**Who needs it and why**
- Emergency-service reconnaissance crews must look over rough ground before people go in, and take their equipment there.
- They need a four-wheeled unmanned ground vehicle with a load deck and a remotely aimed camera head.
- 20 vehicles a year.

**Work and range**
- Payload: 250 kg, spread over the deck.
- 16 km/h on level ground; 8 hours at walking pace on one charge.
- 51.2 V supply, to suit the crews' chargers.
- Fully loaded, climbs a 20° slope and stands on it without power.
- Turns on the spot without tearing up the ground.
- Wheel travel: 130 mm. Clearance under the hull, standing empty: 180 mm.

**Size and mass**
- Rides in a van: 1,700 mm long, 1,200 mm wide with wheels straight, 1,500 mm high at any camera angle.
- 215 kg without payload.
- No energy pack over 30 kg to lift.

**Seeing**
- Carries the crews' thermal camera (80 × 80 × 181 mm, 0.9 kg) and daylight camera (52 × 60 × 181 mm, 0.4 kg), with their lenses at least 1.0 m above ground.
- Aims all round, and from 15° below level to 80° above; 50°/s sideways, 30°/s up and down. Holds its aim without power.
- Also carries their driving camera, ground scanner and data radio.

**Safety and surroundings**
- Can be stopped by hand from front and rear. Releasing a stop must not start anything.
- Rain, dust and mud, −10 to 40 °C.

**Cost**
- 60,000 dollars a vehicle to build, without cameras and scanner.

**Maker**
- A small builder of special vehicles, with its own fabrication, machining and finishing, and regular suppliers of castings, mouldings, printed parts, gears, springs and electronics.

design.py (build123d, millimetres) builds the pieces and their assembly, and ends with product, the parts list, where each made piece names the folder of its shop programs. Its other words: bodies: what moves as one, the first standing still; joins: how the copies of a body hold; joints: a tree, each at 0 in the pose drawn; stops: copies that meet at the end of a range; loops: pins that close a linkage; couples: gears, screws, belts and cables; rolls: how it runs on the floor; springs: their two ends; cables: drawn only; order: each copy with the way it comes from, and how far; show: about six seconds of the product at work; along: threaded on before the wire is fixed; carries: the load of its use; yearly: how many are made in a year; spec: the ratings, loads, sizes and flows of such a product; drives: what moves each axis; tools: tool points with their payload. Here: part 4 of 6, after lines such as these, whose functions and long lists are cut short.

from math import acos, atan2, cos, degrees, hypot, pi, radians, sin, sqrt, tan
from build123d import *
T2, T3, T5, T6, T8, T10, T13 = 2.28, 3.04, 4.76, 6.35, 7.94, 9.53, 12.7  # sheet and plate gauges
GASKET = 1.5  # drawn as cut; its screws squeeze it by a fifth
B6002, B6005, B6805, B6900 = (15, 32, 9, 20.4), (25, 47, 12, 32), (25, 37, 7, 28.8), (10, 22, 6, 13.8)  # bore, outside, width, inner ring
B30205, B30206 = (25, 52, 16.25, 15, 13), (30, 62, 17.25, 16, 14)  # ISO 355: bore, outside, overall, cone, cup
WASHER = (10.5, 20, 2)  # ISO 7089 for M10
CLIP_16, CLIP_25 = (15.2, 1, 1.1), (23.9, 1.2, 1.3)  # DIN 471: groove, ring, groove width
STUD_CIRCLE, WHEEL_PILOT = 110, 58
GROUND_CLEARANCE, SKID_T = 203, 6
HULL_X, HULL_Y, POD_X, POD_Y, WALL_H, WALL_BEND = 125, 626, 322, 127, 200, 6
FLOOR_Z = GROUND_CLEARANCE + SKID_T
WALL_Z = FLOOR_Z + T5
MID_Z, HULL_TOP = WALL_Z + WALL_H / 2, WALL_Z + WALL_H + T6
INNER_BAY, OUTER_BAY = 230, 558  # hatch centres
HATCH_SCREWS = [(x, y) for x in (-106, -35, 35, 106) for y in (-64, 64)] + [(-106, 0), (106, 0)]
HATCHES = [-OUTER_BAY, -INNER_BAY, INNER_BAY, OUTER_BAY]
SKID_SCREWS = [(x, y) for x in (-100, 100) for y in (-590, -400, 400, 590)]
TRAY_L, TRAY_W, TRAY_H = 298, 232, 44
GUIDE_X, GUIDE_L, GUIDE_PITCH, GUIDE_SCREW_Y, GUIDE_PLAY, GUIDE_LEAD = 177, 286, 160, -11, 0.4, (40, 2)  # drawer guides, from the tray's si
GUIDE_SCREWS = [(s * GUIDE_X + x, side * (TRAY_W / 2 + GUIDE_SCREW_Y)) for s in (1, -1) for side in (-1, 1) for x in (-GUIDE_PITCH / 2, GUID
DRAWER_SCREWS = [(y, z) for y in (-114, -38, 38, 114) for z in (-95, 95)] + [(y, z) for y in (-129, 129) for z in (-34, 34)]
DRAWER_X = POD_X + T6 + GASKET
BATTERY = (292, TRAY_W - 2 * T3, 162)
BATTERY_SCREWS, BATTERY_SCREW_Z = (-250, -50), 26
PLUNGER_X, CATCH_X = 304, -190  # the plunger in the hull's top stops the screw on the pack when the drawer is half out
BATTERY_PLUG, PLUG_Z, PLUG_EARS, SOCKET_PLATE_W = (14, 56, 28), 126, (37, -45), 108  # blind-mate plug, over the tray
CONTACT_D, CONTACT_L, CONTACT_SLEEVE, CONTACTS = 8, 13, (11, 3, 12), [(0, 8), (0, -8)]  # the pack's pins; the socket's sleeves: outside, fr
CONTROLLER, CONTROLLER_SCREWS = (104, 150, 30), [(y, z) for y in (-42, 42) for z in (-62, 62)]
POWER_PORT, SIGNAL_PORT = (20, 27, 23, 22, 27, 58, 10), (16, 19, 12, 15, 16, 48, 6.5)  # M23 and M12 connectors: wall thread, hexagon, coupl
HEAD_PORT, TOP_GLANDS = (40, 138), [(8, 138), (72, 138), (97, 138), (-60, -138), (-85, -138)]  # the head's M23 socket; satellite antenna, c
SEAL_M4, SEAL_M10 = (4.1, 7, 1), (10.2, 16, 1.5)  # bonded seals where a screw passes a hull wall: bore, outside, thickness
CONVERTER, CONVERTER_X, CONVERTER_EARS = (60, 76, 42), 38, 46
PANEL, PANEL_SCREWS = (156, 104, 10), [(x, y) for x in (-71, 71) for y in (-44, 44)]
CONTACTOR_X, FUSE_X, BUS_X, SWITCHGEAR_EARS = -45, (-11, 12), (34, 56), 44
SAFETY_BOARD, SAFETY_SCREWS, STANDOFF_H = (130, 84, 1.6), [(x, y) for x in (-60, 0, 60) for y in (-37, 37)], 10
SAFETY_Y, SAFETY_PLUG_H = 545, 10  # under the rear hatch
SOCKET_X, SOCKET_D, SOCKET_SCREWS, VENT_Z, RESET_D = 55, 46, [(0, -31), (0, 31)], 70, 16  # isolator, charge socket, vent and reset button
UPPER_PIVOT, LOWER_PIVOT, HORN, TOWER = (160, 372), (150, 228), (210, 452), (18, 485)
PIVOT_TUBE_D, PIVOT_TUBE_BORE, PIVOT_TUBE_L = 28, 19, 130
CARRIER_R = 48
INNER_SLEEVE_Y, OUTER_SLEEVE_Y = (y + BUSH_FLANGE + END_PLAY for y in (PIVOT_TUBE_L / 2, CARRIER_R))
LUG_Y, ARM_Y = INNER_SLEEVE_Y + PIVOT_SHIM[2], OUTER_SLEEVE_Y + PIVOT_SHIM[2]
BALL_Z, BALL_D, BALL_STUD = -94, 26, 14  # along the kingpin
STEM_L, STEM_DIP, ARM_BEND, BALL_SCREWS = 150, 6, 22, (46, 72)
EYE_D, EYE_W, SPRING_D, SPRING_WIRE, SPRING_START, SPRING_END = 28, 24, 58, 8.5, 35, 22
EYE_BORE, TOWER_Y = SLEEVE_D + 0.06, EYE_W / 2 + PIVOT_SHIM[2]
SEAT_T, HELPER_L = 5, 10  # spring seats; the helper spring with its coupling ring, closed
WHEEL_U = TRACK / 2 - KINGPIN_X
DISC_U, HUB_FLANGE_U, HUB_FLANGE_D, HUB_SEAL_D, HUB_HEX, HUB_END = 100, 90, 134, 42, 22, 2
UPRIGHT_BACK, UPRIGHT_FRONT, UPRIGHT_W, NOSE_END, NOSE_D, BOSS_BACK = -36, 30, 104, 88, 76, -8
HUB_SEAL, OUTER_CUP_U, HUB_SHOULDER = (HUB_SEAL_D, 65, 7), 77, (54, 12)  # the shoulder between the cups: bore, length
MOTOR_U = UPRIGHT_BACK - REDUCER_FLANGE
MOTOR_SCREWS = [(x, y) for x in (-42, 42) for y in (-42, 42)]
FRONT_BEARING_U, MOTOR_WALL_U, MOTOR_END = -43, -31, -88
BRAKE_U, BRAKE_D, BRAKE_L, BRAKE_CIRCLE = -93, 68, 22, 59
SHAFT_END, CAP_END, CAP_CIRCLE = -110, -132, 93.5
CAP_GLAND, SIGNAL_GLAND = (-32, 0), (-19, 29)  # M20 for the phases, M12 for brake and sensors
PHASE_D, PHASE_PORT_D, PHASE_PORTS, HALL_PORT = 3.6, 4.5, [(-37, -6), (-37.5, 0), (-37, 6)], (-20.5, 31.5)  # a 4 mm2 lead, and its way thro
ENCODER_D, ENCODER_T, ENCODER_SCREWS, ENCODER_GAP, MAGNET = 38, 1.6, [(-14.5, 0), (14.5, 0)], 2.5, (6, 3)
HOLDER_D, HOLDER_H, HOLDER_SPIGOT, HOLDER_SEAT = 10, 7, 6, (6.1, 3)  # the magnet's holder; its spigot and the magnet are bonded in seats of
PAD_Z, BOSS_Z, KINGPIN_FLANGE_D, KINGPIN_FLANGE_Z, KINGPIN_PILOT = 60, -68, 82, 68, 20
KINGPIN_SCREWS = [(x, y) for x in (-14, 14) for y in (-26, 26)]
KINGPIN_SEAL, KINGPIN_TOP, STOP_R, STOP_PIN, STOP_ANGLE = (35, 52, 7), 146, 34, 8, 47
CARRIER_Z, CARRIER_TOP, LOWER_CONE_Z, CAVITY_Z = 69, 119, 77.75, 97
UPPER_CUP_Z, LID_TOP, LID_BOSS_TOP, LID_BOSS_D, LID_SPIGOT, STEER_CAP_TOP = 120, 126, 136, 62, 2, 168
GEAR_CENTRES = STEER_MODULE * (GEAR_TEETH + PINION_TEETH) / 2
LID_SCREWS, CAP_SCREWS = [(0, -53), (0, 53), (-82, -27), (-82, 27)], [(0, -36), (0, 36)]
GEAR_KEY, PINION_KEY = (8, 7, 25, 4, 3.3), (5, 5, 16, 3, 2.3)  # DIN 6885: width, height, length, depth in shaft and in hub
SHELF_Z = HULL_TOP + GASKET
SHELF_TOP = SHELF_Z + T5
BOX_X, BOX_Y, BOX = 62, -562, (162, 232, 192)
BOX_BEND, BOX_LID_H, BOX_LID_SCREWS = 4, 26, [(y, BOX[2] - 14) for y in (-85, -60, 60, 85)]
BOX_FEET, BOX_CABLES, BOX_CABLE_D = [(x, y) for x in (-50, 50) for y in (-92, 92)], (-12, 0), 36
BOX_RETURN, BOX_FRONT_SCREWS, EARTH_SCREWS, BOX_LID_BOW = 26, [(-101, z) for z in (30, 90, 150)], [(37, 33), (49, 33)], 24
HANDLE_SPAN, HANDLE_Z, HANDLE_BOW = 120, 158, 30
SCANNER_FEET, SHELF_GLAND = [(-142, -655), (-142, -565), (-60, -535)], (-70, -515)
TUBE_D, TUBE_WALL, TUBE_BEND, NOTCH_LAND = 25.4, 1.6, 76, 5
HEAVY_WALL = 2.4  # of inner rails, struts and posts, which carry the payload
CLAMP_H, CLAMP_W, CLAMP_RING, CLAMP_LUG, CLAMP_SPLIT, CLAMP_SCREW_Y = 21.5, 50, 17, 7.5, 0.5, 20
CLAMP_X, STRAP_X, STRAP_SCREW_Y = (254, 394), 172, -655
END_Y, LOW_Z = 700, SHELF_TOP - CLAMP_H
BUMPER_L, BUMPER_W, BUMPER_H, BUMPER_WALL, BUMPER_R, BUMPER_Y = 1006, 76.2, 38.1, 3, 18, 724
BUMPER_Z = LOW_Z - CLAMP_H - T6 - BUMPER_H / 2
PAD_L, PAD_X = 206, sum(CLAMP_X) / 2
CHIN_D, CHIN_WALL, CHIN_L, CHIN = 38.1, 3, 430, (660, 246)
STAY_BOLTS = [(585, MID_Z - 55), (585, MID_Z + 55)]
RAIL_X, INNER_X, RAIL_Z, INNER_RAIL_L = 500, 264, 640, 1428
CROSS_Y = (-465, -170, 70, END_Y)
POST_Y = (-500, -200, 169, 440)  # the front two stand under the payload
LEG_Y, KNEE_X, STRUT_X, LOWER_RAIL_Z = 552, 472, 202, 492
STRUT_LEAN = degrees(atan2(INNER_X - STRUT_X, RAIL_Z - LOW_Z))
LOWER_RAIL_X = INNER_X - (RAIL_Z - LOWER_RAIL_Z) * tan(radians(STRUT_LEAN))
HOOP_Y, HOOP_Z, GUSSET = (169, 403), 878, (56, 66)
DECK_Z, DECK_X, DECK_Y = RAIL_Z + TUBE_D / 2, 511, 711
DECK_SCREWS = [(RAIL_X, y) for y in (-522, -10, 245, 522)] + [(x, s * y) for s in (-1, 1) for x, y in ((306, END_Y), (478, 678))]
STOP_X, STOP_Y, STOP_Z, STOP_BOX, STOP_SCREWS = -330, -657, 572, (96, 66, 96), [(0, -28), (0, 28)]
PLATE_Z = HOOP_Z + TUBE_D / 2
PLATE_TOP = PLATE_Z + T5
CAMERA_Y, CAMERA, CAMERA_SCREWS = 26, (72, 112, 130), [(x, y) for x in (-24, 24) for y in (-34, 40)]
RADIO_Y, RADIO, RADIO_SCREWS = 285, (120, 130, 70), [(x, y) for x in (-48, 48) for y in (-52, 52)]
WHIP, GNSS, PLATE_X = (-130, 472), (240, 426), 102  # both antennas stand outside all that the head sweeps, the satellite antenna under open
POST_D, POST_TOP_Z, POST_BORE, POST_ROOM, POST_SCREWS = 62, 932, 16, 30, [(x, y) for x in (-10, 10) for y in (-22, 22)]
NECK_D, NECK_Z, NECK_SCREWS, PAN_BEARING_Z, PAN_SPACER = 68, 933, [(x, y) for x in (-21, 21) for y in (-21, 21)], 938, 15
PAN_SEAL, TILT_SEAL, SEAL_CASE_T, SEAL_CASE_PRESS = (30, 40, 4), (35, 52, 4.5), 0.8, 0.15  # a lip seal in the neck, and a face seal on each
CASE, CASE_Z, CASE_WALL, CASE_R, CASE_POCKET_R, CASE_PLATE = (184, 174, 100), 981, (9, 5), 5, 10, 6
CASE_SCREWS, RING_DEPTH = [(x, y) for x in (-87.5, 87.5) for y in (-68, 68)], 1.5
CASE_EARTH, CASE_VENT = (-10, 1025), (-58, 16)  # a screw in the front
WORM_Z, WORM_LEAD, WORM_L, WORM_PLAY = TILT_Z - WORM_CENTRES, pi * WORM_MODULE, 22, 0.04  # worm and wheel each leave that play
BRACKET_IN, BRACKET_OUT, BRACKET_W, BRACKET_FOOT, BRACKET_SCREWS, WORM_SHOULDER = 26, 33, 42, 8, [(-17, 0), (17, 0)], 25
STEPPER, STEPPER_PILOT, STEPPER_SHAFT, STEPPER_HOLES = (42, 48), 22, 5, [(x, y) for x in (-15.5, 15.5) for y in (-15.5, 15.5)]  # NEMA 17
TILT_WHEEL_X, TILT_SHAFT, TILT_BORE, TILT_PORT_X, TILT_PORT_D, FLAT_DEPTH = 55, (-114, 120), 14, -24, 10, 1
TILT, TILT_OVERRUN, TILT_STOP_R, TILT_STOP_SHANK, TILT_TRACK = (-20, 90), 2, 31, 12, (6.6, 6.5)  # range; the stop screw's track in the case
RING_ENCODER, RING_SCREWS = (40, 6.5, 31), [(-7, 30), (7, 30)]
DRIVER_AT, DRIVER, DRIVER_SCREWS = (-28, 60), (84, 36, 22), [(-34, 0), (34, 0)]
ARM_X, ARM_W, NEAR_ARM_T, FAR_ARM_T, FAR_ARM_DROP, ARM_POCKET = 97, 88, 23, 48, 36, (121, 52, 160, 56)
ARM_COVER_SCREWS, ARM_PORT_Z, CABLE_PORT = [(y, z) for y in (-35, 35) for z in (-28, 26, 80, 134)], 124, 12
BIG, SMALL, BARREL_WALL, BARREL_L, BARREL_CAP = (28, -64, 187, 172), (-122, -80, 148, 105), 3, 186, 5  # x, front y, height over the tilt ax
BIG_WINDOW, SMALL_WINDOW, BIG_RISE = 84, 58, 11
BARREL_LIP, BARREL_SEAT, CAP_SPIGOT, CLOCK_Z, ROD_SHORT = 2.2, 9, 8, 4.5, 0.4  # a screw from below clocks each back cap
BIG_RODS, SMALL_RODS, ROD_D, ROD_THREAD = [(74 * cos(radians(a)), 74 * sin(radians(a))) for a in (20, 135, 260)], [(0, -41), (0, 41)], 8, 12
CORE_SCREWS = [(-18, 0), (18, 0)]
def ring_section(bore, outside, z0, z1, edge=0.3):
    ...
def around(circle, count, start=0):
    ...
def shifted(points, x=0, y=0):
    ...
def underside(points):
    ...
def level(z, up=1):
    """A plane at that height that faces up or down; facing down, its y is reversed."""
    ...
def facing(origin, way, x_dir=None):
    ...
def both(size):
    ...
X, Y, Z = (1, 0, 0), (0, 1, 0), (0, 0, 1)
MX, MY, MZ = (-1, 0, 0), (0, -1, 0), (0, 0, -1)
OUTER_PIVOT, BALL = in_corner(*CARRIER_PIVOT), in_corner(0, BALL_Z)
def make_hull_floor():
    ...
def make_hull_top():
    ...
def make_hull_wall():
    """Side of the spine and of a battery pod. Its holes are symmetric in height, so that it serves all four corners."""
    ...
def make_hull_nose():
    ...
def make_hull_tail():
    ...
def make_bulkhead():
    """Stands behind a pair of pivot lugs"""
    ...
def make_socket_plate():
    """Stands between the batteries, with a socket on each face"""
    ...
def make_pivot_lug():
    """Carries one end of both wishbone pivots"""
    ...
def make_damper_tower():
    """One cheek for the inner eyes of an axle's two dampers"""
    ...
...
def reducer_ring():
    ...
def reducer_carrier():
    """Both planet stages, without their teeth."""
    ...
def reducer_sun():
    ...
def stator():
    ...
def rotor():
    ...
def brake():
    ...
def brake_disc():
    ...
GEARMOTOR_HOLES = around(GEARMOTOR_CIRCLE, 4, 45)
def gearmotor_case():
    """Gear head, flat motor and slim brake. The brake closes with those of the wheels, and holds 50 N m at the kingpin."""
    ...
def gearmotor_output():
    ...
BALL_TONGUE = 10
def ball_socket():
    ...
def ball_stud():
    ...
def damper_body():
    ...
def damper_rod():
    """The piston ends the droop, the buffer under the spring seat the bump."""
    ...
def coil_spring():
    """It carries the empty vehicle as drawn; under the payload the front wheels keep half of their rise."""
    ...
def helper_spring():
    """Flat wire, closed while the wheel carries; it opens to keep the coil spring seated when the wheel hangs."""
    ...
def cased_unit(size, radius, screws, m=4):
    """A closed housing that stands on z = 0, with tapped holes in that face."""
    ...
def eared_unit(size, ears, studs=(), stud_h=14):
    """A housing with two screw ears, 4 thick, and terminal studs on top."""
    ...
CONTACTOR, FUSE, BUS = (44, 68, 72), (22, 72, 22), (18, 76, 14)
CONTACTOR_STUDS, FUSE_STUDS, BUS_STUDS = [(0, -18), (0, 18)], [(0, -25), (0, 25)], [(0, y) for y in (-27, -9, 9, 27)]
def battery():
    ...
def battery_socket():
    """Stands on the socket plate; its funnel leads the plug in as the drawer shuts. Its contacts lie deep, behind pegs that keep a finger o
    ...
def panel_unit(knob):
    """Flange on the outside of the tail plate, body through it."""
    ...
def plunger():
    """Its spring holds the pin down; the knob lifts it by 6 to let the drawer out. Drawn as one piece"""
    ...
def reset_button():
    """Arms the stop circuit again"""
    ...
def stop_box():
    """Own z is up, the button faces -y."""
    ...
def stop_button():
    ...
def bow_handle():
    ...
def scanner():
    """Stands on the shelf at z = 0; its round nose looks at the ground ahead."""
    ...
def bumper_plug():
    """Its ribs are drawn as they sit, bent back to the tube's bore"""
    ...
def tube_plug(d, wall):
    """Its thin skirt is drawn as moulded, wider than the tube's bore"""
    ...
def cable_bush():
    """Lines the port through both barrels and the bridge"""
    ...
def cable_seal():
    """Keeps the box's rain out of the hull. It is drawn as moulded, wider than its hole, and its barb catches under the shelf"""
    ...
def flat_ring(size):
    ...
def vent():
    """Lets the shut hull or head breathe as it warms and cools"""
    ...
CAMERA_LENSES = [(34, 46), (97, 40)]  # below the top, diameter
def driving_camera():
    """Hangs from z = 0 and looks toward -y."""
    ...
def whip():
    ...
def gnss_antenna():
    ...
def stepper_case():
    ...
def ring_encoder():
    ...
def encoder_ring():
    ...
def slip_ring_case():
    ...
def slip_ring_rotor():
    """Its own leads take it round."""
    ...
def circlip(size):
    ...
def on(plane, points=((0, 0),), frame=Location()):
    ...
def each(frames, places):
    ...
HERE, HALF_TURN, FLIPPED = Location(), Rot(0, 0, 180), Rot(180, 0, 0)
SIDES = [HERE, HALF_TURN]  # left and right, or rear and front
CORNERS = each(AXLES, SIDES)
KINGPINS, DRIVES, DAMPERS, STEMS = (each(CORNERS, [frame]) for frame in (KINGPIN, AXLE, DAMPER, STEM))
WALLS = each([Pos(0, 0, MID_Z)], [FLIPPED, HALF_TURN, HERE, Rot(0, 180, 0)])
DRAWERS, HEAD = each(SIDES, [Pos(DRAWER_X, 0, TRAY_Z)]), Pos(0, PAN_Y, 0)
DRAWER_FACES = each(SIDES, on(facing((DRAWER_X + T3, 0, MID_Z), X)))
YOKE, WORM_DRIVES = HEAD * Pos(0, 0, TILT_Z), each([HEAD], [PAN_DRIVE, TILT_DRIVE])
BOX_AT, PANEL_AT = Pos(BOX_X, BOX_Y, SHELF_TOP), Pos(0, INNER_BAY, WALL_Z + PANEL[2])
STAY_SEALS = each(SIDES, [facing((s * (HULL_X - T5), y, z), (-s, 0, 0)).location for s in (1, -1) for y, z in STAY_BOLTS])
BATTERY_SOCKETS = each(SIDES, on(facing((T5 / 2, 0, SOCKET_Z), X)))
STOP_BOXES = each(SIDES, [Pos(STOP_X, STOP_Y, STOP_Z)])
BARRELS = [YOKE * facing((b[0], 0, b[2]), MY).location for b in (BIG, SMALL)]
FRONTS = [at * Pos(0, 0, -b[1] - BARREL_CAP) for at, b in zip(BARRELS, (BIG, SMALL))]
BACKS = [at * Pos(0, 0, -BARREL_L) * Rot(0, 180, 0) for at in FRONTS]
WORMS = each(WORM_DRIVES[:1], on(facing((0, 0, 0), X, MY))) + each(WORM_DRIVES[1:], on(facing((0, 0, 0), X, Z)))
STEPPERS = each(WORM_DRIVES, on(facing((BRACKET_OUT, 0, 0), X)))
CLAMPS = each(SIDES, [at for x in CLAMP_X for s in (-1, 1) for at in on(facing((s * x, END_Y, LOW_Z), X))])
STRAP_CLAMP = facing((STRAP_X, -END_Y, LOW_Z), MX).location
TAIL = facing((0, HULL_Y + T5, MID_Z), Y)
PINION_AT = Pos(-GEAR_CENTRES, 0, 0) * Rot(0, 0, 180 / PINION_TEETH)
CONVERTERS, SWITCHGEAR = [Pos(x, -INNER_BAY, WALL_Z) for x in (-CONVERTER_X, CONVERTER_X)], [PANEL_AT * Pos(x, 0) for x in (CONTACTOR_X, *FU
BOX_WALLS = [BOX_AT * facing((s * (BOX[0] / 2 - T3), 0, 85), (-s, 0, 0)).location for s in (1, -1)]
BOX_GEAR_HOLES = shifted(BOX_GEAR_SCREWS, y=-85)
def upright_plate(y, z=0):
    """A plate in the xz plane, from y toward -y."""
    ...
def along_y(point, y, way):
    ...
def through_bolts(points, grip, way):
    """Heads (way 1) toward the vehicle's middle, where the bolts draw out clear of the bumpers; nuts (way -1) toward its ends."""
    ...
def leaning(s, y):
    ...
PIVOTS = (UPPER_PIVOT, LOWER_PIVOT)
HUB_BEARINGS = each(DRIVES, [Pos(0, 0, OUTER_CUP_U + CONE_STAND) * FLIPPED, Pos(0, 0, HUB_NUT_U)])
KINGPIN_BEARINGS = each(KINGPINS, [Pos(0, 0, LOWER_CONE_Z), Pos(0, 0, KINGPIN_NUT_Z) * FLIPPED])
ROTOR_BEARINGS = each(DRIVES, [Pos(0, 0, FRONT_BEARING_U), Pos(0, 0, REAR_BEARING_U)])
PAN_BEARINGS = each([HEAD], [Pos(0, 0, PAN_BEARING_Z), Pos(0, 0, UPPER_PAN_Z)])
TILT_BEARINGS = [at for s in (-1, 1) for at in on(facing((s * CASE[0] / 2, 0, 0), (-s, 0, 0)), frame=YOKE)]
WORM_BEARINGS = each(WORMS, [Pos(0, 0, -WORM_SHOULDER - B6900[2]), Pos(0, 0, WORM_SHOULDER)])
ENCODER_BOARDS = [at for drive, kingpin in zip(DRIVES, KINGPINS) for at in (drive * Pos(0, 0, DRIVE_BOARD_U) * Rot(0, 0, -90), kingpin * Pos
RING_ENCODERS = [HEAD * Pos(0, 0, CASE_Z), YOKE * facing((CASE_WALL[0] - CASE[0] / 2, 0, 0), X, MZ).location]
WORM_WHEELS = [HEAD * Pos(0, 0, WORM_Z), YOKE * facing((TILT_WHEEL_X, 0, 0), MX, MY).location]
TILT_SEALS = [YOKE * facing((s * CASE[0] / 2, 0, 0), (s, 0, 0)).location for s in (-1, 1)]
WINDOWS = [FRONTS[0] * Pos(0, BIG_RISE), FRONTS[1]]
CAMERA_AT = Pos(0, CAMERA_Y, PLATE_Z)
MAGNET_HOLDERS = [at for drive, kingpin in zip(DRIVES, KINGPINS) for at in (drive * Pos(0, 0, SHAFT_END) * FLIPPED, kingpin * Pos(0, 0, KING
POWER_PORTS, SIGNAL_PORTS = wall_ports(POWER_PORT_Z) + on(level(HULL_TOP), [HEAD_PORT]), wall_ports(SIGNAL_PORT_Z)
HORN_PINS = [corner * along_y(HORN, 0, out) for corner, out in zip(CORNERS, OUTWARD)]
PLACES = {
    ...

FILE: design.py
    "Drawer screw": each(SIDES, on(facing((DRAWER_X + T3, 0, MID_Z), X), DRAWER_SCREWS)),
    "Drawer handle": DRAWER_FACES,
    "Drawer handle nut": each(DRAWER_FACES, on(level(-T3, -1), [(x, 0) for x in both(HANDLE_SPAN)])),
    "Drawer handle screw": each(DRAWER_FACES, on(level(8), [(x, 0) for x in both(HANDLE_SPAN)])),
    "Drawer tray": DRAWERS,
    "Battery": DRAWERS,
    "Battery screw": each(DRAWERS, [at for side in TRAY_SIDES for at in on(side, [(x, 0) for x in BATTERY_SCREWS])]),
    "Catch screw": each(DRAWERS, [Pos(CATCH_X, 0, T3 + BATTERY[2])]),
    "Drawer plunger": each(SIDES, [Pos(PLUNGER_X, 0, HULL_TOP)]),
    "Battery socket": BATTERY_SOCKETS,
    "Battery contact": each(BATTERY_SOCKETS, on(level(0), CONTACTS)),
    "Battery socket screw": each(BATTERY_SOCKETS, on(level(4), [(x, 0) for x in PLUG_EARS])),
    "Drawer guide": each(SIDES, [Pos(GUIDE_X, 0, WALL_Z) * turn * Pos(0, TRAY_W / 2) for turn in SIDES]),
    "Skid plate": [Pos(0, 0, FLOOR_Z) * FLIPPED],
    "Skid screw": on(level(GROUND_CLEARANCE, -1), SKID_SCREWS),
    "Guide screw": on(level(GROUND_CLEARANCE, -1), GUIDE_SCREWS),
    "Hatch gasket": [Pos(0, y, HULL_TOP) for y in HATCHES],
    "Hatch cover": [Pos(0, y, SHELF_Z) for y in HATCHES[1:]],
    "Hatch screw": [at for y in HATCHES[1:] for at in on(level(SHELF_Z + T3), shifted(HATCH_SCREWS, y=y))],
    "Motor controller": each(WALLS, on(facing((HULL_X - T5, INNER_BAY, 0), MX))),
    "Controller seal": each(WALLS, on(facing((HULL_X, INNER_BAY, 0), X), CONTROLLER_SCREWS)),
    "Controller screw": each(WALLS, on(facing((HULL_X + SEAL_M4[2], INNER_BAY, 0), X), CONTROLLER_SCREWS)),
    "Converter 24 V": CONVERTERS[:1],
    "Converter 12 V": CONVERTERS[1:],
    "Power panel": [Pos(0, INNER_BAY, WALL_Z)],
    "Panel screw": on(level(0), PANEL_SCREWS, PANEL_AT),
    "Contactor": SWITCHGEAR[:1],
    "Main fuse": SWITCHGEAR[1:3],
    "Bus bar": SWITCHGEAR[3:],
    "Converter screw": each(CONVERTERS, on(level(4), [(0, -CONVERTER_EARS), (0, CONVERTER_EARS)])),
    "Switchgear screw": each(SWITCHGEAR, on(level(4), [(0, -SWITCHGEAR_EARS), (0, SWITCHGEAR_EARS)])),
    "Isolator": on(TAIL, [(-SOCKET_X, 0)]),
    "Charge socket": on(TAIL, [(SOCKET_X, 0)]),
    "Socket screw": [at for x in (-SOCKET_X, SOCKET_X) for at in on(TAIL.offset(4), shifted(SOCKET_SCREWS, x))],
    "Vent": on(TAIL, [(0, -VENT_Z)]) + [HEAD * Pos(*CASE_VENT, BASE_Z) * FLIPPED],
    "Reset button": on(TAIL),

    "Standoff": on(level(WALL_Z), shifted(SAFETY_SCREWS, y=SAFETY_Y)),
    "Safety board": [Pos(0, SAFETY_Y, WALL_Z + STANDOFF_H)],
    "Safety board screw": on(level(WALL_Z + STANDOFF_H + SAFETY_BOARD[2]), shifted(SAFETY_SCREWS, y=SAFETY_Y)),
    "Power socket": POWER_PORTS,
    "Power plug": POWER_PORTS,
    "Signal socket": SIGNAL_PORTS,
    "Signal plug": SIGNAL_PORTS,
    "Small hull gland": on(level(HULL_TOP), TOP_GLANDS) + on(level(SHELF_TOP), [SHELF_GLAND]),
    "Shelf": [Pos(0, 0, SHELF_Z)],
    "Shelf screw": on(level(SHELF_TOP), shifted(HATCH_SCREWS, y=-OUTER_BAY)),
    "Box body": [BOX_AT],
    "Box front": [BOX_AT],
    "Box front screw": [BOX_AT * facing((s * BOX[0] / 2, y, z), (s, 0, 0)).location for s in (1, -1) for y, z in BOX_FRONT_SCREWS],
    "Earth screw": on(BOX_FRONT, EARTH_SCREWS, BOX_AT) + on(CASE_FRONT, [CASE_EARTH], HEAD),
    "Box side": [BOX_AT * facing((x, 0, 0), X).location for x in (BOX[0] / 2 - T3, -BOX[0] / 2)],
    "Handle nut": on(facing((0, T3 - BOX[1] / 2, HANDLE_Z), Y), [(x, 0) for x in both(HANDLE_SPAN)], BOX_AT),
    "Box foot screw": on(level(T3), BOX_FEET, BOX_AT),
    "Cable seal": on(level(T3), [BOX_CABLES], BOX_AT),
    "Computer": BOX_WALLS[:1],
    "Network switch": BOX_WALLS[1:],
    "Computer screw": each(BOX_WALLS, on(level(-T3, -1), BOX_GEAR_HOLES)),
    "Box lid": [BOX_AT * Pos(0, 0, BOX[2] + T2) * Rot(0, 180, 0)],
    "Box lid screw": [BOX_AT * facing((s * (BOX[0] / 2 + T2), y, z), (s, 0, 0)).location for s in (1, -1) for y, z in BOX_LID_SCREWS],
    "Handle": on(facing((0, -BOX[1] / 2, HANDLE_Z), MY), frame=BOX_AT),
    "Handle screw": on(facing((0, -BOX[1] / 2 - 8, HANDLE_Z), MY), [(x, 0) for x in both(HANDLE_SPAN)], BOX_AT),
    "Scanner": [Pos(0, 0, SHELF_TOP)],
    "Scanner screw": on(level(SHELF_TOP + 4), SCANNER_FEET),
    "Bumper": each(SIDES, [Pos(0, BUMPER_Y, BUMPER_Z)]),
    "Bumper plug": each(SIDES, [facing((s * BUMPER_L / 2, BUMPER_Y, BUMPER_Z), (s, 0, 0)).location for s in (1, -1)]),
    "Chin tube": each(SIDES, [Pos(0, *CHIN)]),
    "Chin plug": each(SIDES, [facing((s * CHIN_L / 2, *CHIN), (s, 0, 0)).location for s in (1, -1)]),
    "Bumper stay": each(SIDES, [facing((x, 0, 0), X).location for x in (HULL_X, -HULL_X - T10)]),
    "Bumper pad": each(SIDES, [Pos(x, END_Y, BUMPER_Z + BUMPER_H / 2) for x in (PAD_X, -PAD_X)]),
    "Stay bolt": each(SIDES, [facing((s * (HULL_X + T10), y, z), (s, 0, 0)).location for s in (1, -1) for y, z in STAY_BOLTS]),
    "Stay seal": STAY_SEALS,
    "Stay nut": each(STAY_SEALS, [Pos(0, 0, SEAL_M10[2])]),
    "Clamp base": CLAMPS + [STRAP_CLAMP],
    "Clamp cap": CLAMPS + [STRAP_CLAMP],
    "Clamp screw": each(CLAMPS, on(facing((0, CLAMP_LUG, 0), Y), [(-CLAMP_SCREW_Y, 0), (CLAMP_SCREW_Y, 0)])),
    "Shelf strap": [Pos(STRAP_X, 0, SHELF_TOP)],
    "Strap screw": on(level(SHELF_TOP + T5), [(STRAP_X, STRAP_SCREW_Y)]),
    "Strap bolt": on(level(SHELF_TOP + T5), [(STRAP_X, -END_Y + y) for y in (-CLAMP_SCREW_Y, CLAMP_SCREW_Y)]),
    "Strap nut": on(facing((0, CLAMP_LUG, 0), Y), [(-CLAMP_SCREW_Y, 0), (CLAMP_SCREW_Y, 0)], STRAP_CLAMP),
    "Inner rail": [Pos(s * INNER_X, 0, RAIL_Z) for s in (1, -1)],
    "Rail plug": [facing((s * INNER_X, end * INNER_RAIL_L / 2, RAIL_Z), (0, end, 0)).location for s in (1, -1) for end in (1, -1)],
    "Side rail": [Pos(0, 0, RAIL_Z)],
    "Right side rail": [Pos(0, 0, RAIL_Z) * HALF_TURN],
    "Cross tube": [Pos(0, y, RAIL_Z) for y in CROSS_Y],
    "End bow": [Pos(0, END_Y, LOW_Z) * HALF_TURN, Pos(0, -END_Y, LOW_Z)],
    "Strut": [leaning(s, y) for s in (1, -1) for y in (END_Y, -END_Y)],
    "Lower rail": [Pos(s * LOWER_RAIL_X, 0, LOWER_RAIL_Z) * Rot(0, s * STRUT_LEAN, 0) for s in (1, -1)],
    "Post": [leaning(s, y) for s in (1, -1) for y in POST_Y],
    "Hoop": [Pos(0, y, RAIL_Z) for y in HOOP_Y],
    "Gusset": [Plane((s * INNER_X, y + way * TUBE_D / 2, DECK_Z), (0, way, 0), (way, 0, 0)).location for y, way in zip(HOOP_Y, (-1, 1)) for s in (1, -1)],
    "Head plate": [Pos(0, 0, PLATE_Z)],
    "Stop bracket": each(STOP_BOXES, on(facing((-STOP_BOX[0] / 2 - T5, 0, 0), X))),
    "Stop box": STOP_BOXES,
    "Stop button": each(STOP_BOXES, on(facing((2, -STOP_BOX[1] / 2 - 3, 0), MY))),
    "Stop box screw": each(STOP_BOXES, on(facing((-STOP_BOX[0] / 2 - T5, 0, 0), MX), STOP_SCREWS)),
    "Deck": [Pos(0, 0, DECK_Z)],
    "Deck screw": on(level(DECK_Z + T3), [(s * x, y) for s in (1, -1) for x, y in DECK_SCREWS]),
    "Driving camera": [CAMERA_AT],
    "Day lens": on(facing((0, 5 - CAMERA[1] / 2, -CAMERA_LENSES[0][0]), MY), frame=CAMERA_AT),
    "Thermal lens": on(facing((0, 5 - CAMERA[1] / 2, -CAMERA_LENSES[1][0]), MY), frame=CAMERA_AT),
    "Camera hood": [Pos(0, 0, PLATE_TOP + T2) * Rot(0, 180, 0)],
    "Camera screw": on(level(PLATE_TOP + T2), shifted(CAMERA_SCREWS, y=CAMERA_Y)),
    "Radio": [Pos(0, RADIO_Y, PLATE_Z) * FLIPPED],
    "Radio screw": on(level(PLATE_TOP), shifted(RADIO_SCREWS, y=RADIO_Y)),
    "Whip antenna": on(level(PLATE_TOP), [WHIP]),
    "Satellite antenna": on(level(PLATE_TOP), [GNSS]),
    # suspension
    "Damper body": DAMPERS,
    "Damper rod": DAMPERS,
    "Coil spring": each(DAMPERS, [Pos(0, 0, SPRING_START + HELPER_L)]),
    "Helper spring": each(DAMPERS, [Pos(0, 0, SPRING_START)]),
    "Upper arm plate": each(CORNERS, [upright_plate(-ARM_Y), upright_plate(ARM_Y + T8)]),
    "Lower arm plate": STEMS,
    "Pivot tube": each(CORNERS, [along_y(p, 0, 1) for p in PIVOTS]),
    "Pivot bush": each(CORNERS, [along_y(p, s * y, s) for p, y in ((UPPER_PIVOT, PIVOT_TUBE_L / 2), (LOWER_PIVOT, PIVOT_TUBE_L / 2), (OUTER_PIVOT, CARRIER_R)) for s in (-1, 1)]),
    "Inner sleeve": each(CORNERS, [along_y(p, 0, 1) for p in PIVOTS]),
    "Outer sleeve": each(CORNERS, [along_y(OUTER_PIVOT, 0, 1)]),
    "Tower sleeve": each(CORNERS, [along_y(TOWER, 0, 1)]),
    "Pivot shim": each(CORNERS, [along_y(p, s * y, s) for p, y in ((UPPER_PIVOT, INNER_SLEEVE_Y), (LOWER_PIVOT, INNER_SLEEVE_Y), (OUTER_PIVOT, OUTER_SLEEVE_Y), (TOWER, EYE_W / 2)) for s in (-1, 1)]),
    "Horn bush": each(CORNERS, [along_y(HORN, s * ARM_Y, -s) for s in (-1, 1)]),
    "Horn pin": HORN_PINS,
    "Horn clip": each(HORN_PINS, [Pos(0, 0, HORN_CLIP_Y + 0.05)]),
    "Horn spacer": each(CORNERS, [along_y(HORN, 0, s) for s in (-1, 1)]),
    "Pivot bolt": through_bolts(PIVOTS, LUG_Y + T10 + WASHER[2], 1),
    "Pivot nut": through_bolts(PIVOTS, LUG_Y + T10 + WASHER[2], -1),
    "Arm bolt": through_bolts([OUTER_PIVOT], ARM_Y + T8, 1),
    "Arm nut": through_bolts([OUTER_PIVOT], ARM_Y + T8, -1),
    "Tower bolt": through_bolts([TOWER], TOWER_Y + T10 + WASHER[2], 1),
    "Tower nut": through_bolts([TOWER], TOWER_Y + T10 + WASHER[2], -1),
    "Bolt washer": through_bolts(PIVOTS, LUG_Y + T10, 1) + through_bolts([TOWER], TOWER_Y + T10, 1),
    "Nut washer": through_bolts(PIVOTS, LUG_Y + T10, -1) + through_bolts([TOWER], TOWER_Y + T10, -1),
    "Ball socket": STEMS,
    "Ball stud": each(KINGPINS, [Pos(0, 0, BALL_Z)]),
    "Ball joint screw": each(STEMS, on(level(-T10 / 2 - BALL_TONGUE, -1), [(-d, 0) for d in BALL_SCREWS])),
    # wheel drive
    "Upright": DRIVES,
    "Hub": DRIVES,
    "Hub cone": HUB_BEARINGS,
    "Hub cup": HUB_BEARINGS,
    "Hub seal": each(DRIVES, [Pos(0, 0, NOSE_END) * FLIPPED]),
    "Cone spacer": each(DRIVES, [Pos(0, 0, HUB_NUT_U + B30206[3])]),
    "Hub nut": each(DRIVES, [Pos(0, 0, HUB_NUT_U) * FLIPPED]),
    "Wheel stud": each(DRIVES, on(level(HUB_FLANGE_U, -1), around(STUD_CIRCLE, 4, 45))),
    "Rim": DRIVES,
    "Tyre": each(DRIVES, [Pos(0, 0, WHEEL_U)]),
    "Wheel nut": each(DRIVES, on(level(DISC_U + 4), around(STUD_CIRCLE, 4, 45))),
    "Reducer ring": DRIVES,
    "Reducer carrier": DRIVES,
    "Reducer sun": DRIVES,
    "Motor housing": DRIVES,
    "Motor screw": each(DRIVES, on(level(MOTOR_U - 7, -1), MOTOR_SCREWS)),
    "Stator": DRIVES,
    "Rotor": DRIVES,
    "Rotor shaft": DRIVES,
    "Rotor bearing inner": ROTOR_BEARINGS,
    "Rotor bearing outer": ROTOR_BEARINGS,
    "Wave washer": each(DRIVES, on(level(WAVE_SEAT_U, -1))),
    "End shield": DRIVES,
    "Shield O-ring": each(DRIVES, [Pos(0, 0, MOTOR_END + 2 + GROOVE_W / 2)]),
    "Port sleeve": each(DRIVES, on(level(BRAKE_U - 0.5), [*PHASE_PORTS, HALL_PORT])),
    "Brake": DRIVES,
    "Brake disc": DRIVES,
    "Brake screw": each(DRIVES, on(level(BRAKE_U - BRAKE_L, -1), around(BRAKE_CIRCLE, 3))),
    "Brake cap": DRIVES,
    "Brake cap screw": each(DRIVES, on(level(CAP_END, -1), around(CAP_CIRCLE, 4, 45))),
    "Drive gland": each(DRIVES, on(level(CAP_END, -1), [CAP_GLAND])),
    "Signal gland": each(DRIVES, on(level(CAP_END, -1), underside([SIGNAL_GLAND]))),
    "Magnet holder": MAGNET_HOLDERS,
    "Encoder magnet": each(MAGNET_HOLDERS, [Pos(0, 0, HOLDER_H - MAGNET[1])]),
    "Encoder board": ENCODER_BOARDS,
    "Encoder screw": each(ENCODER_BOARDS, on(level(ENCODER_T), ENCODER_SCREWS)),
    # steering
    "Kingpin": KINGPINS,
    "Kingpin screw": each(KINGPINS, on(level(KINGPIN_FLANGE_Z), KINGPIN_SCREWS)),
    "Stop pin": each(KINGPINS, [Pos(STOP_R, 0, PAD_Z)]),
    "Kingpin cone": KINGPIN_BEARINGS,
    "Kingpin cup": KINGPIN_BEARINGS,
    "Kingpin seal": each(KINGPINS, [Pos(0, 0, CARRIER_Z + 0.6)]),
    "Kingpin nut": each(KINGPINS, [Pos(0, 0, KINGPIN_NUT_Z)]),
    "Gear key": each(KINGPINS, [Pos(B30205[0] / 2 - GEAR_KEY[3], 0, KEY_Z)]),
    "Steering gear": KINGPINS,
    "Steering pinion": each(KINGPINS, [PINION_AT]),
    "Gearmotor case": each(KINGPINS, [Pos(-GEAR_CENTRES, 0)]),
    "Gearmotor output": each(KINGPINS, [PINION_AT]),
    "Gearmotor screw": each(KINGPINS, on(level(CARRIER_TOP, -1), shifted(GEARMOTOR_HOLES, -GEAR_CENTRES))),
    "Carrier": KINGPINS,
    "Carrier lid": KINGPINS,
    "Carrier lid screw": each(KINGPINS, on(level(LID_TOP), LID_SCREWS)),
    "Steering cap": KINGPINS,
    "Steering cap screw": each(KINGPINS, on(level(STEER_CAP_TOP), CAP_SCREWS)),
    "Steering gland": each(KINGPINS, on(level(STEER_CAP_TOP), [STEER_GLAND])),
    # head
    "Pan post": [HEAD],
    "Post screw": on(level(PLATE_Z, -1), POST_SCREWS, HEAD),
    "Post gland": on(POST_PORT, frame=HEAD),
    "Slip ring case": [HEAD * Pos(0, 0, POST_END)],
    "Slip ring rotor": [HEAD * Pos(0, 0, POST_END)],
    "Neck": [HEAD],
    "Pan seal": [HEAD * Pos(0, 0, NECK_Z)],
    "Neck screw": on(level(CASE_Z), NECK_SCREWS, HEAD),
    "Pan bearing inner": PAN_BEARINGS,
    "Pan bearing outer": PAN_BEARINGS,
    "Pan inner spacer": [PAN_BEARINGS[0] * Pos(0, 0, B6005[2])],
    "Pan outer spacer": [PAN_BEARINGS[0] * Pos(0, 0, B6005[2])],
    "Circlip": [HEAD * Pos(0, 0, CIRCLIP_Z + 0.05)],
    "Case base": [HEAD],
    "Case": [HEAD],
    "Case lid": [HEAD],
    "Case base screw": [HEAD * Pos(x, y, BASE_Z) * FLIPPED for x, y in CASE_SCREWS],
    "Case lid screw": on(level(CASE_TOP + CASE_PLATE), CASE_SCREWS, HEAD),
    "Ring encoder": RING_ENCODERS,
    "Encoder ring": [HEAD * Pos(0, 0, UPPER_PAN_Z + B6005[2]), RING_ENCODERS[1] * Pos(0, 0, -1.5)],
    "Pan encoder screw": [RING_ENCODERS[0] * Pos(x, y, -CASE_PLATE) * FLIPPED for x, y in RING_SCREWS],
    "Tilt encoder screw": [RING_ENCODERS[1] * Pos(x, y, -CASE_WALL[0]) * FLIPPED for x, y in RING_SCREWS],
    "Worm wheel": WORM_WHEELS,
    "Wheel set screw": each(WORM_WHEELS, on(facing((0, HEAD_SHAFT / 2 - FLAT_DEPTH + 6, SET_SCREW_Z), Y))),
    "Balance spring": [YOKE],
    "Worm bracket": WORM_DRIVES,
    "Bracket shim": each(WORM_DRIVES, [Pos(0, 0, CASE_Z - WORM_Z)]),
    "Bracket screw": each(WORM_DRIVES, on(level(BASE_Z - WORM_Z, -1), BRACKET_SCREWS)),
    "Worm": WORMS,
    "Worm set screw": each(WORMS, on(facing((0, -STEPPER_SHAFT / 2 - 5, WORM_SET_Z), MY))),
    "Worm bearing inner": WORM_BEARINGS,
    "Worm bearing outer": WORM_BEARINGS,
    "Stepper case": STEPPERS,
    "Stepper shaft": STEPPERS,
    "Stepper screw": each(WORM_DRIVES, on(facing((BRACKET_IN, 0, 0), MX), STEPPER_HOLES)),
    "Head driver": [HEAD * Pos(*DRIVER_AT, CASE_Z)],
    "Head driver screw": [HEAD * Pos(x, y, BASE_Z) * FLIPPED for x, y in shifted(DRIVER_SCREWS, *DRIVER_AT)],
    "Tilt bearing inner": TILT_BEARINGS,
    "Tilt bearing outer": TILT_BEARINGS,
    "Tilt spacer": [YOKE * facing((0, 0, 0), (s, 0, 0)).location for s in (-1, 1)],
    "Tilt seal": TILT_SEALS,
    "Tilt seal lip": TILT_SEALS,
    "Tilt shaft": on(facing((0, 0, 0), X), frame=YOKE),
    "Near arm": [YOKE],
    "Far arm": [YOKE],
    "Arm set screw": on(level(FLAT_DEPTH - HEAD_SHAFT / 2 - 20, -1), [(-ARM_SET_X, 0), (ARM_SET_X, 0)], YOKE),
    "Tilt stop screw": on(facing((ARM_POCKET[0], 0, TILT_STOP_R), X), frame=YOKE),
    "Tilt cap": on(facing((-ARM_X - NEAR_ARM_T, 0, 0), MX), frame=YOKE),
    "Arm gasket": on(facing((FAR_FACE, 0, 0), X), frame=YOKE),
    "Arm cover": on(facing((FAR_FACE + GASKET, 0, 0), X), frame=YOKE),
    "Arm cover screw": on(facing((FAR_FACE + GASKET + T3, 0, 0), X), ARM_COVER_SCREWS, YOKE),
    "Bridge": [BARRELS[1] * Rot(0, 0, BRIDGE_ANGLE)],
    "Cable bush": [BARRELS[1] * Rot(0, 0, BRIDGE_ANGLE) * facing((BRIDGE_SPAN - BIG[3] / 2 + BARREL_WALL + 0.32, 0, 0), X).location],
    "Big barrel": BARRELS[:1],
    "Small barrel": BARRELS[1:],
    "Big front": FRONTS[:1],
    "Small front": FRONTS[1:],
    "Big back": BACKS[:1],
    "Small back": BACKS[1:],
    "Tie rod": on(level(-BARREL_L), BIG_RODS, FRONTS[0]) + on(level(-BARREL_L), SMALL_RODS, FRONTS[1]),
    "Front cap screw": on(level(BARREL_CAP), BIG_RODS, FRONTS[0]) + on(level(BARREL_CAP), SMALL_RODS, FRONTS[1]),
    "Back cap screw": on(level(BARREL_CAP), [(-x, y) for x, y in BIG_RODS], BACKS[0]) + on(level(BARREL_CAP), SMALL_RODS, BACKS[1]),
    "Clock screw": [at * facing((0, -b[3] / 2, -CLOCK_Z), MY).location for at, b in zip(BACKS, (BIG, SMALL))],
    "Core screw": on(level(BARREL_CAP), shifted(CORE_SCREWS, y=BIG_RISE), BACKS[0]) + on(level(BARREL_CAP), CORE_SCREWS, BACKS[1]),
    "Thermal core": [WINDOWS[0] * Pos(0, 0, -BARREL_L)],
    "Daylight core": [WINDOWS[1] * Pos(0, 0, -BARREL_L)],
    "Big bezel": WINDOWS[:1],
    "Big window": WINDOWS[:1],
    "Small bezel": WINDOWS[1:],
    "Small window": WINDOWS[1:],
}


def placed(name, piece):
    return [place * piece for place in PLACES[name]]


if __name__ == "__main__":
    assembly = Compound(children=[
        *placed("Hull floor", make_hull_floor()),  # Hull floor
        *placed("Hull top", make_hull_top()),  # Hull top
        *placed("Hull wall", make_hull_wall()),  # Hull wall
        *placed("Hull nose", make_hull_nose()),  # Hull nose
        *placed("Hull tail", make_hull_tail()),  # Hull tail
        *placed("Bulkhead", make_bulkhead()),  # Bulkhead
        *placed("Socket plate", make_socket_plate()),  # Socket plate
        *placed("Pivot lug", make_pivot_lug()),  # Pivot lug
        *placed("Damper tower", make_damper_tower()),  # Damper tower
        *placed("Drawer frame", make_drawer_frame()),  # Drawer frame
        *placed("Drawer gasket", make_drawer_gasket()),  # Drawer gasket
        *placed("Drawer front", make_drawer_front()),  # Drawer front
        *placed("Drawer screw", button_screw(5, 10)),  # Drawer screw
        *placed("Drawer handle", bow_handle()),  # Drawer handle
        *placed("Drawer handle nut", clinch_nut()),  # Drawer handle nut
        *placed("Drawer handle screw", cap_screw(5, 14)),  # Drawer handle screw
        *placed("Drawer tray", make_drawer_tray()),  # Drawer tray
        *placed("Battery", battery()),  # Battery
        *placed("Battery screw", sunk_screw(4, 12)),  # Battery screw
        *placed("Catch screw", cap_screw(5, 10)),  # Catch screw
        *placed("Drawer plunger", plunger()),  # Drawer plunger
        *placed("Battery socket", battery_socket()),  # Battery socket
        *placed("Battery contact", turned(ring_section(CONTACT_D, *CONTACT_SLEEVE))),  # Battery contact
        *placed("Battery socket screw", button_screw(4, 8)),  # Battery socket screw
        *placed("Drawer guide", make_drawer_guide()),  # Drawer guide
        *placed("Skid plate", make_skid_plate()),  # Skid plate
        *placed("Skid screw", sunk_screw(4, 12)),  # Skid screw
        *placed("Guide screw", sunk_screw(5, 25)),  # Guide screw
        *placed("Hatch gasket", make_hatch_gasket()),  # Hatch gasket
        *placed("Hatch cover", make_hatch_cover()),  # Hatch cover
        *placed("Hatch screw", button_screw(5, 10)),  # Hatch screw
        *placed("Motor controller", cased_unit(CONTROLLER, 5, CONTROLLER_SCREWS)),  # Motor controller
        *placed("Controller seal", flat_ring(SEAL_M4)),  # Controller seal
        *placed("Controller screw", button_screw(4, 12)),  # Controller screw
        *placed("Converter 24 V", eared_unit(CONVERTER, CONVERTER_EARS)),  # Converter 24 V
        *placed("Converter 12 V", eared_unit(CONVERTER, CONVERTER_EARS)),  # Converter 12 V
        *placed("Power panel", make_power_panel()),  # Power panel
        *placed("Panel screw", cap_screw(4, 14)),  # Panel screw
        *placed("Contactor", eared_unit(CONTACTOR, SWITCHGEAR_EARS, CONTACTOR_STUDS)),  # Contactor
        *placed("Main fuse", eared_unit(FUSE, SWITCHGEAR_EARS, FUSE_STUDS)),  # Main fuse
        *placed("Bus bar", eared_unit(BUS, SWITCHGEAR_EARS, BUS_STUDS)),  # Bus bar
        *placed("Converter screw", cap_screw(4, 8)),  # Converter screw
        *placed("Switchgear screw", cap_screw(4, 12)),  # Switchgear screw
        *placed("Isolator", panel_unit(True)),  # Isolator
        *placed("Charge socket", panel_unit(False)),  # Charge socket
        *placed("Socket screw", cap_screw(4, 8)),  # Socket screw
        *placed("Vent", vent()),  # Vent
        *placed("Reset button", reset_button()),  # Reset button
        *placed("Standoff", standoff()),  # Standoff
        *placed("Safety board", make_safety_board()),  # Safety board
        *placed("Safety board screw", button_screw(3, 6)),  # Safety board screw
        *placed("Power socket", wall_socket(POWER_PORT)),  # Power socket
        *placed("Power plug", cable_plug(POWER_PORT)),  # Power plug
        *placed("Signal socket", wall_socket(SIGNAL_PORT)),  # Signal socket
        *placed("Signal plug", cable_plug(SIGNAL_PORT)),  # Signal plug
        *placed("Small hull gland", gland(12)),  # Small hull gland
        *placed("Shelf", make_shelf()),  # Shelf
        *placed("Shelf screw", sunk_screw(5, 12)),  # Shelf screw
        *placed("Box body", make_box_body()),  # Box body
        *placed("Box front", make_box_front()),  # Box front
        *placed("Box front screw", button_screw(4, 8)),  # Box front screw
        *placed("Earth screw", button_screw(3, 6)),  # Earth screw
        *placed("Box side", make_box_side()),  # Box side
        *placed("Handle nut", clinch_nut()),  # Handle nut
        *placed("Box foot screw", button_screw(4, 8)),  # Box foot screw
        *placed("Cable seal", cable_seal()),  # Cable seal
        *placed("Computer", cased_unit((160, 110, 58), 5, BOX_GEAR_HOLES)),  # Computer
        *placed("Network switch", cased_unit((160, 110, 28), 5, BOX_GEAR_HOLES)),  # Network switch
        *placed("Computer screw", button_screw(4, 10)),  # Computer screw
        *placed("Box lid", make_box_lid()),  # Box lid
        *placed("Box lid screw", button_screw(3, 6)),  # Box lid screw
        *placed("Handle", bow_handle()),  # Handle

        *placed("Handle screw", cap_screw(5, 16)),  # Handle screw
        *placed("Scanner", scanner()),  # Scanner
        *placed("Scanner screw", button_screw(4, 8)),  # Scanner screw
        *placed("Bumper", make_bumper()),  # Bumper
        *placed("Bumper plug", bumper_plug()),  # Bumper plug
        *placed("Chin tube", make_chin_tube()),  # Chin tube
        *placed("Chin plug", tube_plug(CHIN_D, CHIN_WALL)),  # Chin plug
        *placed("Bumper stay", make_bumper_stay()),  # Bumper stay
        *placed("Bumper pad", make_bumper_pad()),  # Bumper pad
        *placed("Stay bolt", cap_screw(10, 30)),  # Stay bolt
        *placed("Stay seal", flat_ring(SEAL_M10)),  # Stay seal
        *placed("Stay nut", lock_nut(10)),  # Stay nut
        *placed("Clamp base", make_clamp_base()),  # Clamp base
        *placed("Clamp cap", make_clamp_cap()),  # Clamp cap
        *placed("Clamp screw", cap_screw(5, 35)),  # Clamp screw
        *placed("Shelf strap", make_shelf_strap()),  # Shelf strap
        *placed("Strap screw", button_screw(4, 10)),  # Strap screw
        *placed("Strap bolt", button_screw(5, 45)),  # Strap bolt
        *placed("Strap nut", lock_nut(5)),  # Strap nut
        *placed("Inner rail", make_inner_rail()),  # Inner rail
        *placed("Rail plug", tube_plug(TUBE_D, HEAVY_WALL)),  # Rail plug
        *placed("Side rail", make_side_rail()),  # Side rail
        *placed("Right side rail", make_right_side_rail()),  # Right side rail
        *placed("Cross tube", make_cross_tube()),  # Cross tube
        *placed("End bow", make_end_bow()),  # End bow
        *placed("Strut", make_strut()),  # Strut
        *placed("Lower rail", make_lower_rail()),  # Lower rail
        *placed("Post", make_post()),  # Post
        *placed("Hoop", make_hoop()),  # Hoop
        *placed("Gusset", make_gusset()),  # Gusset
        *placed("Head plate", make_head_plate()),  # Head plate
        *placed("Stop bracket", make_stop_bracket()),  # Stop bracket
        *placed("Stop box", stop_box()),  # Stop box
        *placed("Stop button", stop_button()),  # Stop button
        *placed("Stop box screw", cap_screw(5, 12)),  # Stop box screw
        *placed("Deck", make_deck()),  # Deck
        *placed("Deck screw", deck_screw()),  # Deck screw
        *placed("Driving camera", driving_camera()),  # Driving camera
        *placed("Day lens", pin(CAMERA_LENSES[0][1], 0, 3, 0.2)),  # Day lens
        *placed("Thermal lens", pin(CAMERA_LENSES[1][1], 0, 3, 0.2)),  # Thermal lens
        *placed("Camera hood", make_camera_hood()),  # Camera hood
        *placed("Camera screw", button_screw(4, 16)),  # Camera screw
        *placed("Radio", cased_unit(RADIO, 6, RADIO_SCREWS)),  # Radio
        *placed("Radio screw", button_screw(4, 12)),  # Radio screw
        *placed("Whip antenna", whip()),  # Whip antenna
        *placed("Satellite antenna", gnss_antenna()),  # Satellite antenna
        *placed("Damper body", damper_body()),  # Damper body
        *placed("Damper rod", damper_rod()),  # Damper rod
        *placed("Coil spring", coil_spring()),  # Coil spring
        *placed("Helper spring", helper_spring()),  # Helper spring
        *placed("Upper arm plate", make_upper_arm_plate()),  # Upper arm plate
        *placed("Lower arm plate", make_lower_arm_plate()),  # Lower arm plate
        *placed("Pivot tube", make_pivot_tube()),  # Pivot tube
        *placed("Pivot bush", make_pivot_bush()),  # Pivot bush
        *placed("Inner sleeve", make_inner_sleeve()),  # Inner sleeve
        *placed("Outer sleeve", make_outer_sleeve()),  # Outer sleeve
        *placed("Tower sleeve", make_tower_sleeve()),  # Tower sleeve
        *placed("Pivot shim", make_pivot_shim()),  # Pivot shim
        *placed("Horn bush", make_horn_bush()),  # Horn bush
        *placed("Horn pin", make_horn_pin()),  # Horn pin
        *placed("Horn clip", circlip(CLIP_16)),  # Horn clip
        *placed("Horn spacer", make_horn_spacer()),  # Horn spacer
        *placed("Pivot bolt", cap_screw(10, 180)),  # Pivot bolt
        *placed("Pivot nut", lock_nut(10)),  # Pivot nut
        *placed("Arm bolt", cap_screw(10, 140)),  # Arm bolt
        *placed("Arm nut", lock_nut(10)),  # Arm nut
        *placed("Tower bolt", cap_screw(10, 65)),  # Tower bolt
        *placed("Tower nut", lock_nut(10)),  # Tower nut
        *placed("Bolt washer", flat_ring(WASHER)),  # Bolt washer
        *placed("Nut washer", flat_ring(WASHER)),  # Nut washer
        *placed("Ball socket", ball_socket()),  # Ball socket
        *placed("Ball stud", ball_stud()),  # Ball stud
        *placed("Ball joint screw", sunk_screw(8, 20)),  # Ball joint screw
        *placed("Upright", make_upright()),  # Upright
        *placed("Hub", make_hub()),  # Hub
        *placed("Hub cone", cone(B30206)),  # Hub cone
        *placed("Hub cup", cup(B30206)),  # Hub cup
        *placed("Hub seal", lip_seal(HUB_SEAL)),  # Hub seal
        *placed("Cone spacer", make_cone_spacer()),  # Cone spacer
        *placed("Hub nut", slotted_nut(30, 45)),  # Hub nut
        *placed("Wheel stud", cap_screw(10, 30)),  # Wheel stud
        *placed("Rim", rim()),  # Rim
        *placed("Tyre", tyre()),  # Tyre
        *placed("Wheel nut", lock_nut(10)),  # Wheel nut
        *placed("Reducer ring", reducer_ring()),  # Reducer ring
        *placed("Reducer carrier", reducer_carrier()),  # Reducer carrier
        *placed("Reducer sun", reducer_sun()),  # Reducer sun
        *placed("Motor housing", make_motor_housing()),  # Motor housing
        *placed("Motor screw", cap_screw(8, 25)),  # Motor screw
        *placed("Stator", stator()),  # Stator
        *placed("Rotor", rotor()),  # Rotor
        *placed("Rotor shaft", make_rotor_shaft()),  # Rotor shaft
        *placed("Rotor bearing inner", inner_ring(B6002)),  # Rotor bearing inner
        *placed("Rotor bearing outer", outer_ring(B6002)),  # Rotor bearing outer
        *placed("Wave washer", wave_washer()),  # Wave washer
        *placed("End shield", make_end_shield()),  # End shield
        *placed("Shield O-ring", o_ring()),  # Shield O-ring
        *placed("Port sleeve", port_sleeve()),  # Port sleeve
        *placed("Brake", brake()),  # Brake
        *placed("Brake disc", brake_disc()),  # Brake disc
        *placed("Brake screw", cap_screw(4, 30)),  # Brake screw
        *placed("Brake cap", make_brake_cap()),  # Brake cap
        *placed("Brake cap screw", cap_screw(4, 55)),  # Brake cap screw
        *placed("Drive gland", gland(20)),  # Drive gland
        *placed("Signal gland", gland(12)),  # Signal gland
        *placed("Magnet holder", make_magnet_holder()),  # Magnet holder
        *placed("Encoder magnet", pin(MAGNET[0], 0, MAGNET[1], 0.15)),  # Encoder magnet
        *placed("Encoder board", make_encoder_board()),  # Encoder board
        *placed("Encoder screw", button_screw(3, 6)),  # Encoder screw
        *placed("Kingpin", make_kingpin()),  # Kingpin
        *placed("Kingpin screw", sunk_screw(8, 20)),  # Kingpin screw
        *placed("Stop pin", pin(STOP_PIN + 0.01, 0, 14, 0.5)),  # Stop pin
        *placed("Kingpin cone", cone(B30205)),  # Kingpin cone
        *placed("Kingpin cup", cup(B30205)),  # Kingpin cup
        *placed("Kingpin seal", lip_seal(KINGPIN_SEAL)),  # Kingpin seal
        *placed("Kingpin nut", slotted_nut(25, 38)),  # Kingpin nut
        *placed("Gear key", gear_key()),  # Gear key
        *placed("Steering gear", make_steering_gear()),  # Steering gear
        *placed("Steering pinion", make_steering_pinion()),  # Steering pinion
        *placed("Gearmotor case", gearmotor_case()),  # Gearmotor case
        *placed("Gearmotor output", gearmotor_output()),  # Gearmotor output
        *placed("Gearmotor screw", sunk_screw(5, 16)),  # Gearmotor screw
        *placed("Carrier", make_carrier()),  # Carrier
        *placed("Carrier lid", make_carrier_lid()),  # Carrier lid
        *placed("Carrier lid screw", cap_screw(6, 20)),  # Carrier lid screw
        *placed("Steering cap", make_steering_cap()),  # Steering cap
        *placed("Steering cap screw", cap_screw(4, 40)),  # Steering cap screw
        *placed("Steering gland", gland(12)),  # Steering gland
        *placed("Pan post", make_pan_post()),  # Pan post
        *placed("Post screw", cap_screw(6, 16)),  # Post screw
        *placed("Post gland", gland(12)),  # Post gland
        *placed("Slip ring case", slip_ring_case()),  # Slip ring case
        *placed("Slip ring rotor", slip_ring_rotor()),  # Slip ring rotor
        *placed("Neck", make_neck()),  # Neck
        *placed("Pan seal", lip_seal(PAN_SEAL)),  # Pan seal
        *placed("Neck screw", sunk_screw(4, 16)),  # Neck screw
        *placed("Pan bearing inner", inner_ring(B6005)),  # Pan bearing inner
        *placed("Pan bearing outer", outer_ring(B6005)),  # Pan bearing outer
        *placed("Pan inner spacer", make_pan_inner_spacer()),  # Pan inner spacer
        *placed("Pan outer spacer", make_pan_outer_spacer()),  # Pan outer spacer
        *placed("Circlip", circlip(CLIP_25)),  # Circlip
        *placed("Case base", make_case_base()),  # Case base
        *placed("Case", make_case()),  # Case
        *placed("Case lid", make_case_lid()),  # Case lid
        *placed("Case base screw", sunk_screw(4, 16)),  # Case base screw
        *placed("Case lid screw", button_screw(4, 16)),  # Case lid screw
        *placed("Ring encoder", ring_encoder()),  # Ring encoder
        *placed("Encoder ring", encoder_ring()),  # Encoder ring
        *placed("Pan encoder screw", sunk_screw(3, 12)),  # Pan encoder screw
        *placed("Tilt encoder screw", sunk_screw(3, 14)),  # Tilt encoder screw
        *placed("Worm wheel", make_worm_wheel()),  # Worm wheel
        *placed("Wheel set screw", set_screw(6, 6)),  # Wheel set screw
        *placed("Balance spring", make_balance_spring()),  # Balance spring
        *placed("Worm bracket", make_worm_bracket()),  # Worm bracket
        *placed("Bracket shim", make_bracket_shim()),  # Bracket shim
        *placed("Bracket screw", button_screw(4, 14)),  # Bracket screw
        *placed("Worm", make_worm()),  # Worm
        *placed("Worm set screw", set_screw(4, 5)),  # Worm set screw
        *placed("Worm bearing inner", inner_ring(B6900)),  # Worm bearing inner
        *placed("Worm bearing outer", outer_ring(B6900)),  # Worm bearing outer
        *placed("Stepper case", stepper_case()),  # Stepper case
        *placed("Stepper shaft", pin(STEPPER_SHAFT, -20, STEPPER[1] - 4.1, 0.3)),  # Stepper shaft
        *placed("Stepper screw", cap_screw(3, 12)),  # Stepper screw
        *placed("Head driver", cased_unit(DRIVER, 3, DRIVER_SCREWS)),  # Head driver
        *placed("Head driver screw", sunk_screw(4, 14)),  # Head driver screw
        *placed("Tilt bearing inner", inner_ring(B6805)),  # Tilt bearing inner
        *placed("Tilt bearing outer", outer_ring(B6805)),  # Tilt bearing outer
        *placed("Tilt spacer", make_tilt_spacer()),  # Tilt spacer
        *placed("Tilt seal", face_seal_case(TILT_SEAL)),  # Tilt seal
        *placed("Tilt seal lip", face_seal_lip(TILT_SEAL)),  # Tilt seal lip
        *placed("Tilt shaft", make_tilt_shaft()),  # Tilt shaft
        *placed("Near arm", make_near_arm()),  # Near arm
        *placed("Far arm", make_far_arm()),  # Far arm
        *placed("Arm set screw", set_screw(6, 20)),  # Arm set screw
        *placed("Tilt stop screw", cap_screw(6, 35)),  # Tilt stop screw
        *placed("Tilt cap", make_tilt_cap()),  # Tilt cap
        *placed("Arm gasket", make_arm_gasket()),  # Arm gasket
        *placed("Arm cover", make_arm_cover()),  # Arm cover
        *placed("Arm cover screw", button_screw(4, 12)),  # Arm cover screw
        *placed("Bridge", make_bridge()),  # Bridge
        *placed("Cable bush", cable_bush()),  # Cable bush
        *placed("Big barrel", make_big_barrel()),  # Big barrel
        *placed("Small barrel", make_small_barrel()),  # Small barrel
        *placed("Big front", make_big_front()),  # Big front
        *placed("Small front", make_small_front()),  # Small front
        *placed("Big back", make_big_back()),  # Big back
        *placed("Small back", make_small_back()),  # Small back
        *placed("Tie rod", make_tie_rod()),  # Tie rod
        *placed("Front cap screw", sunk_screw(4, 16)),  # Front cap screw
        *placed("Back cap screw", sunk_screw(4, 16)),  # Back cap screw
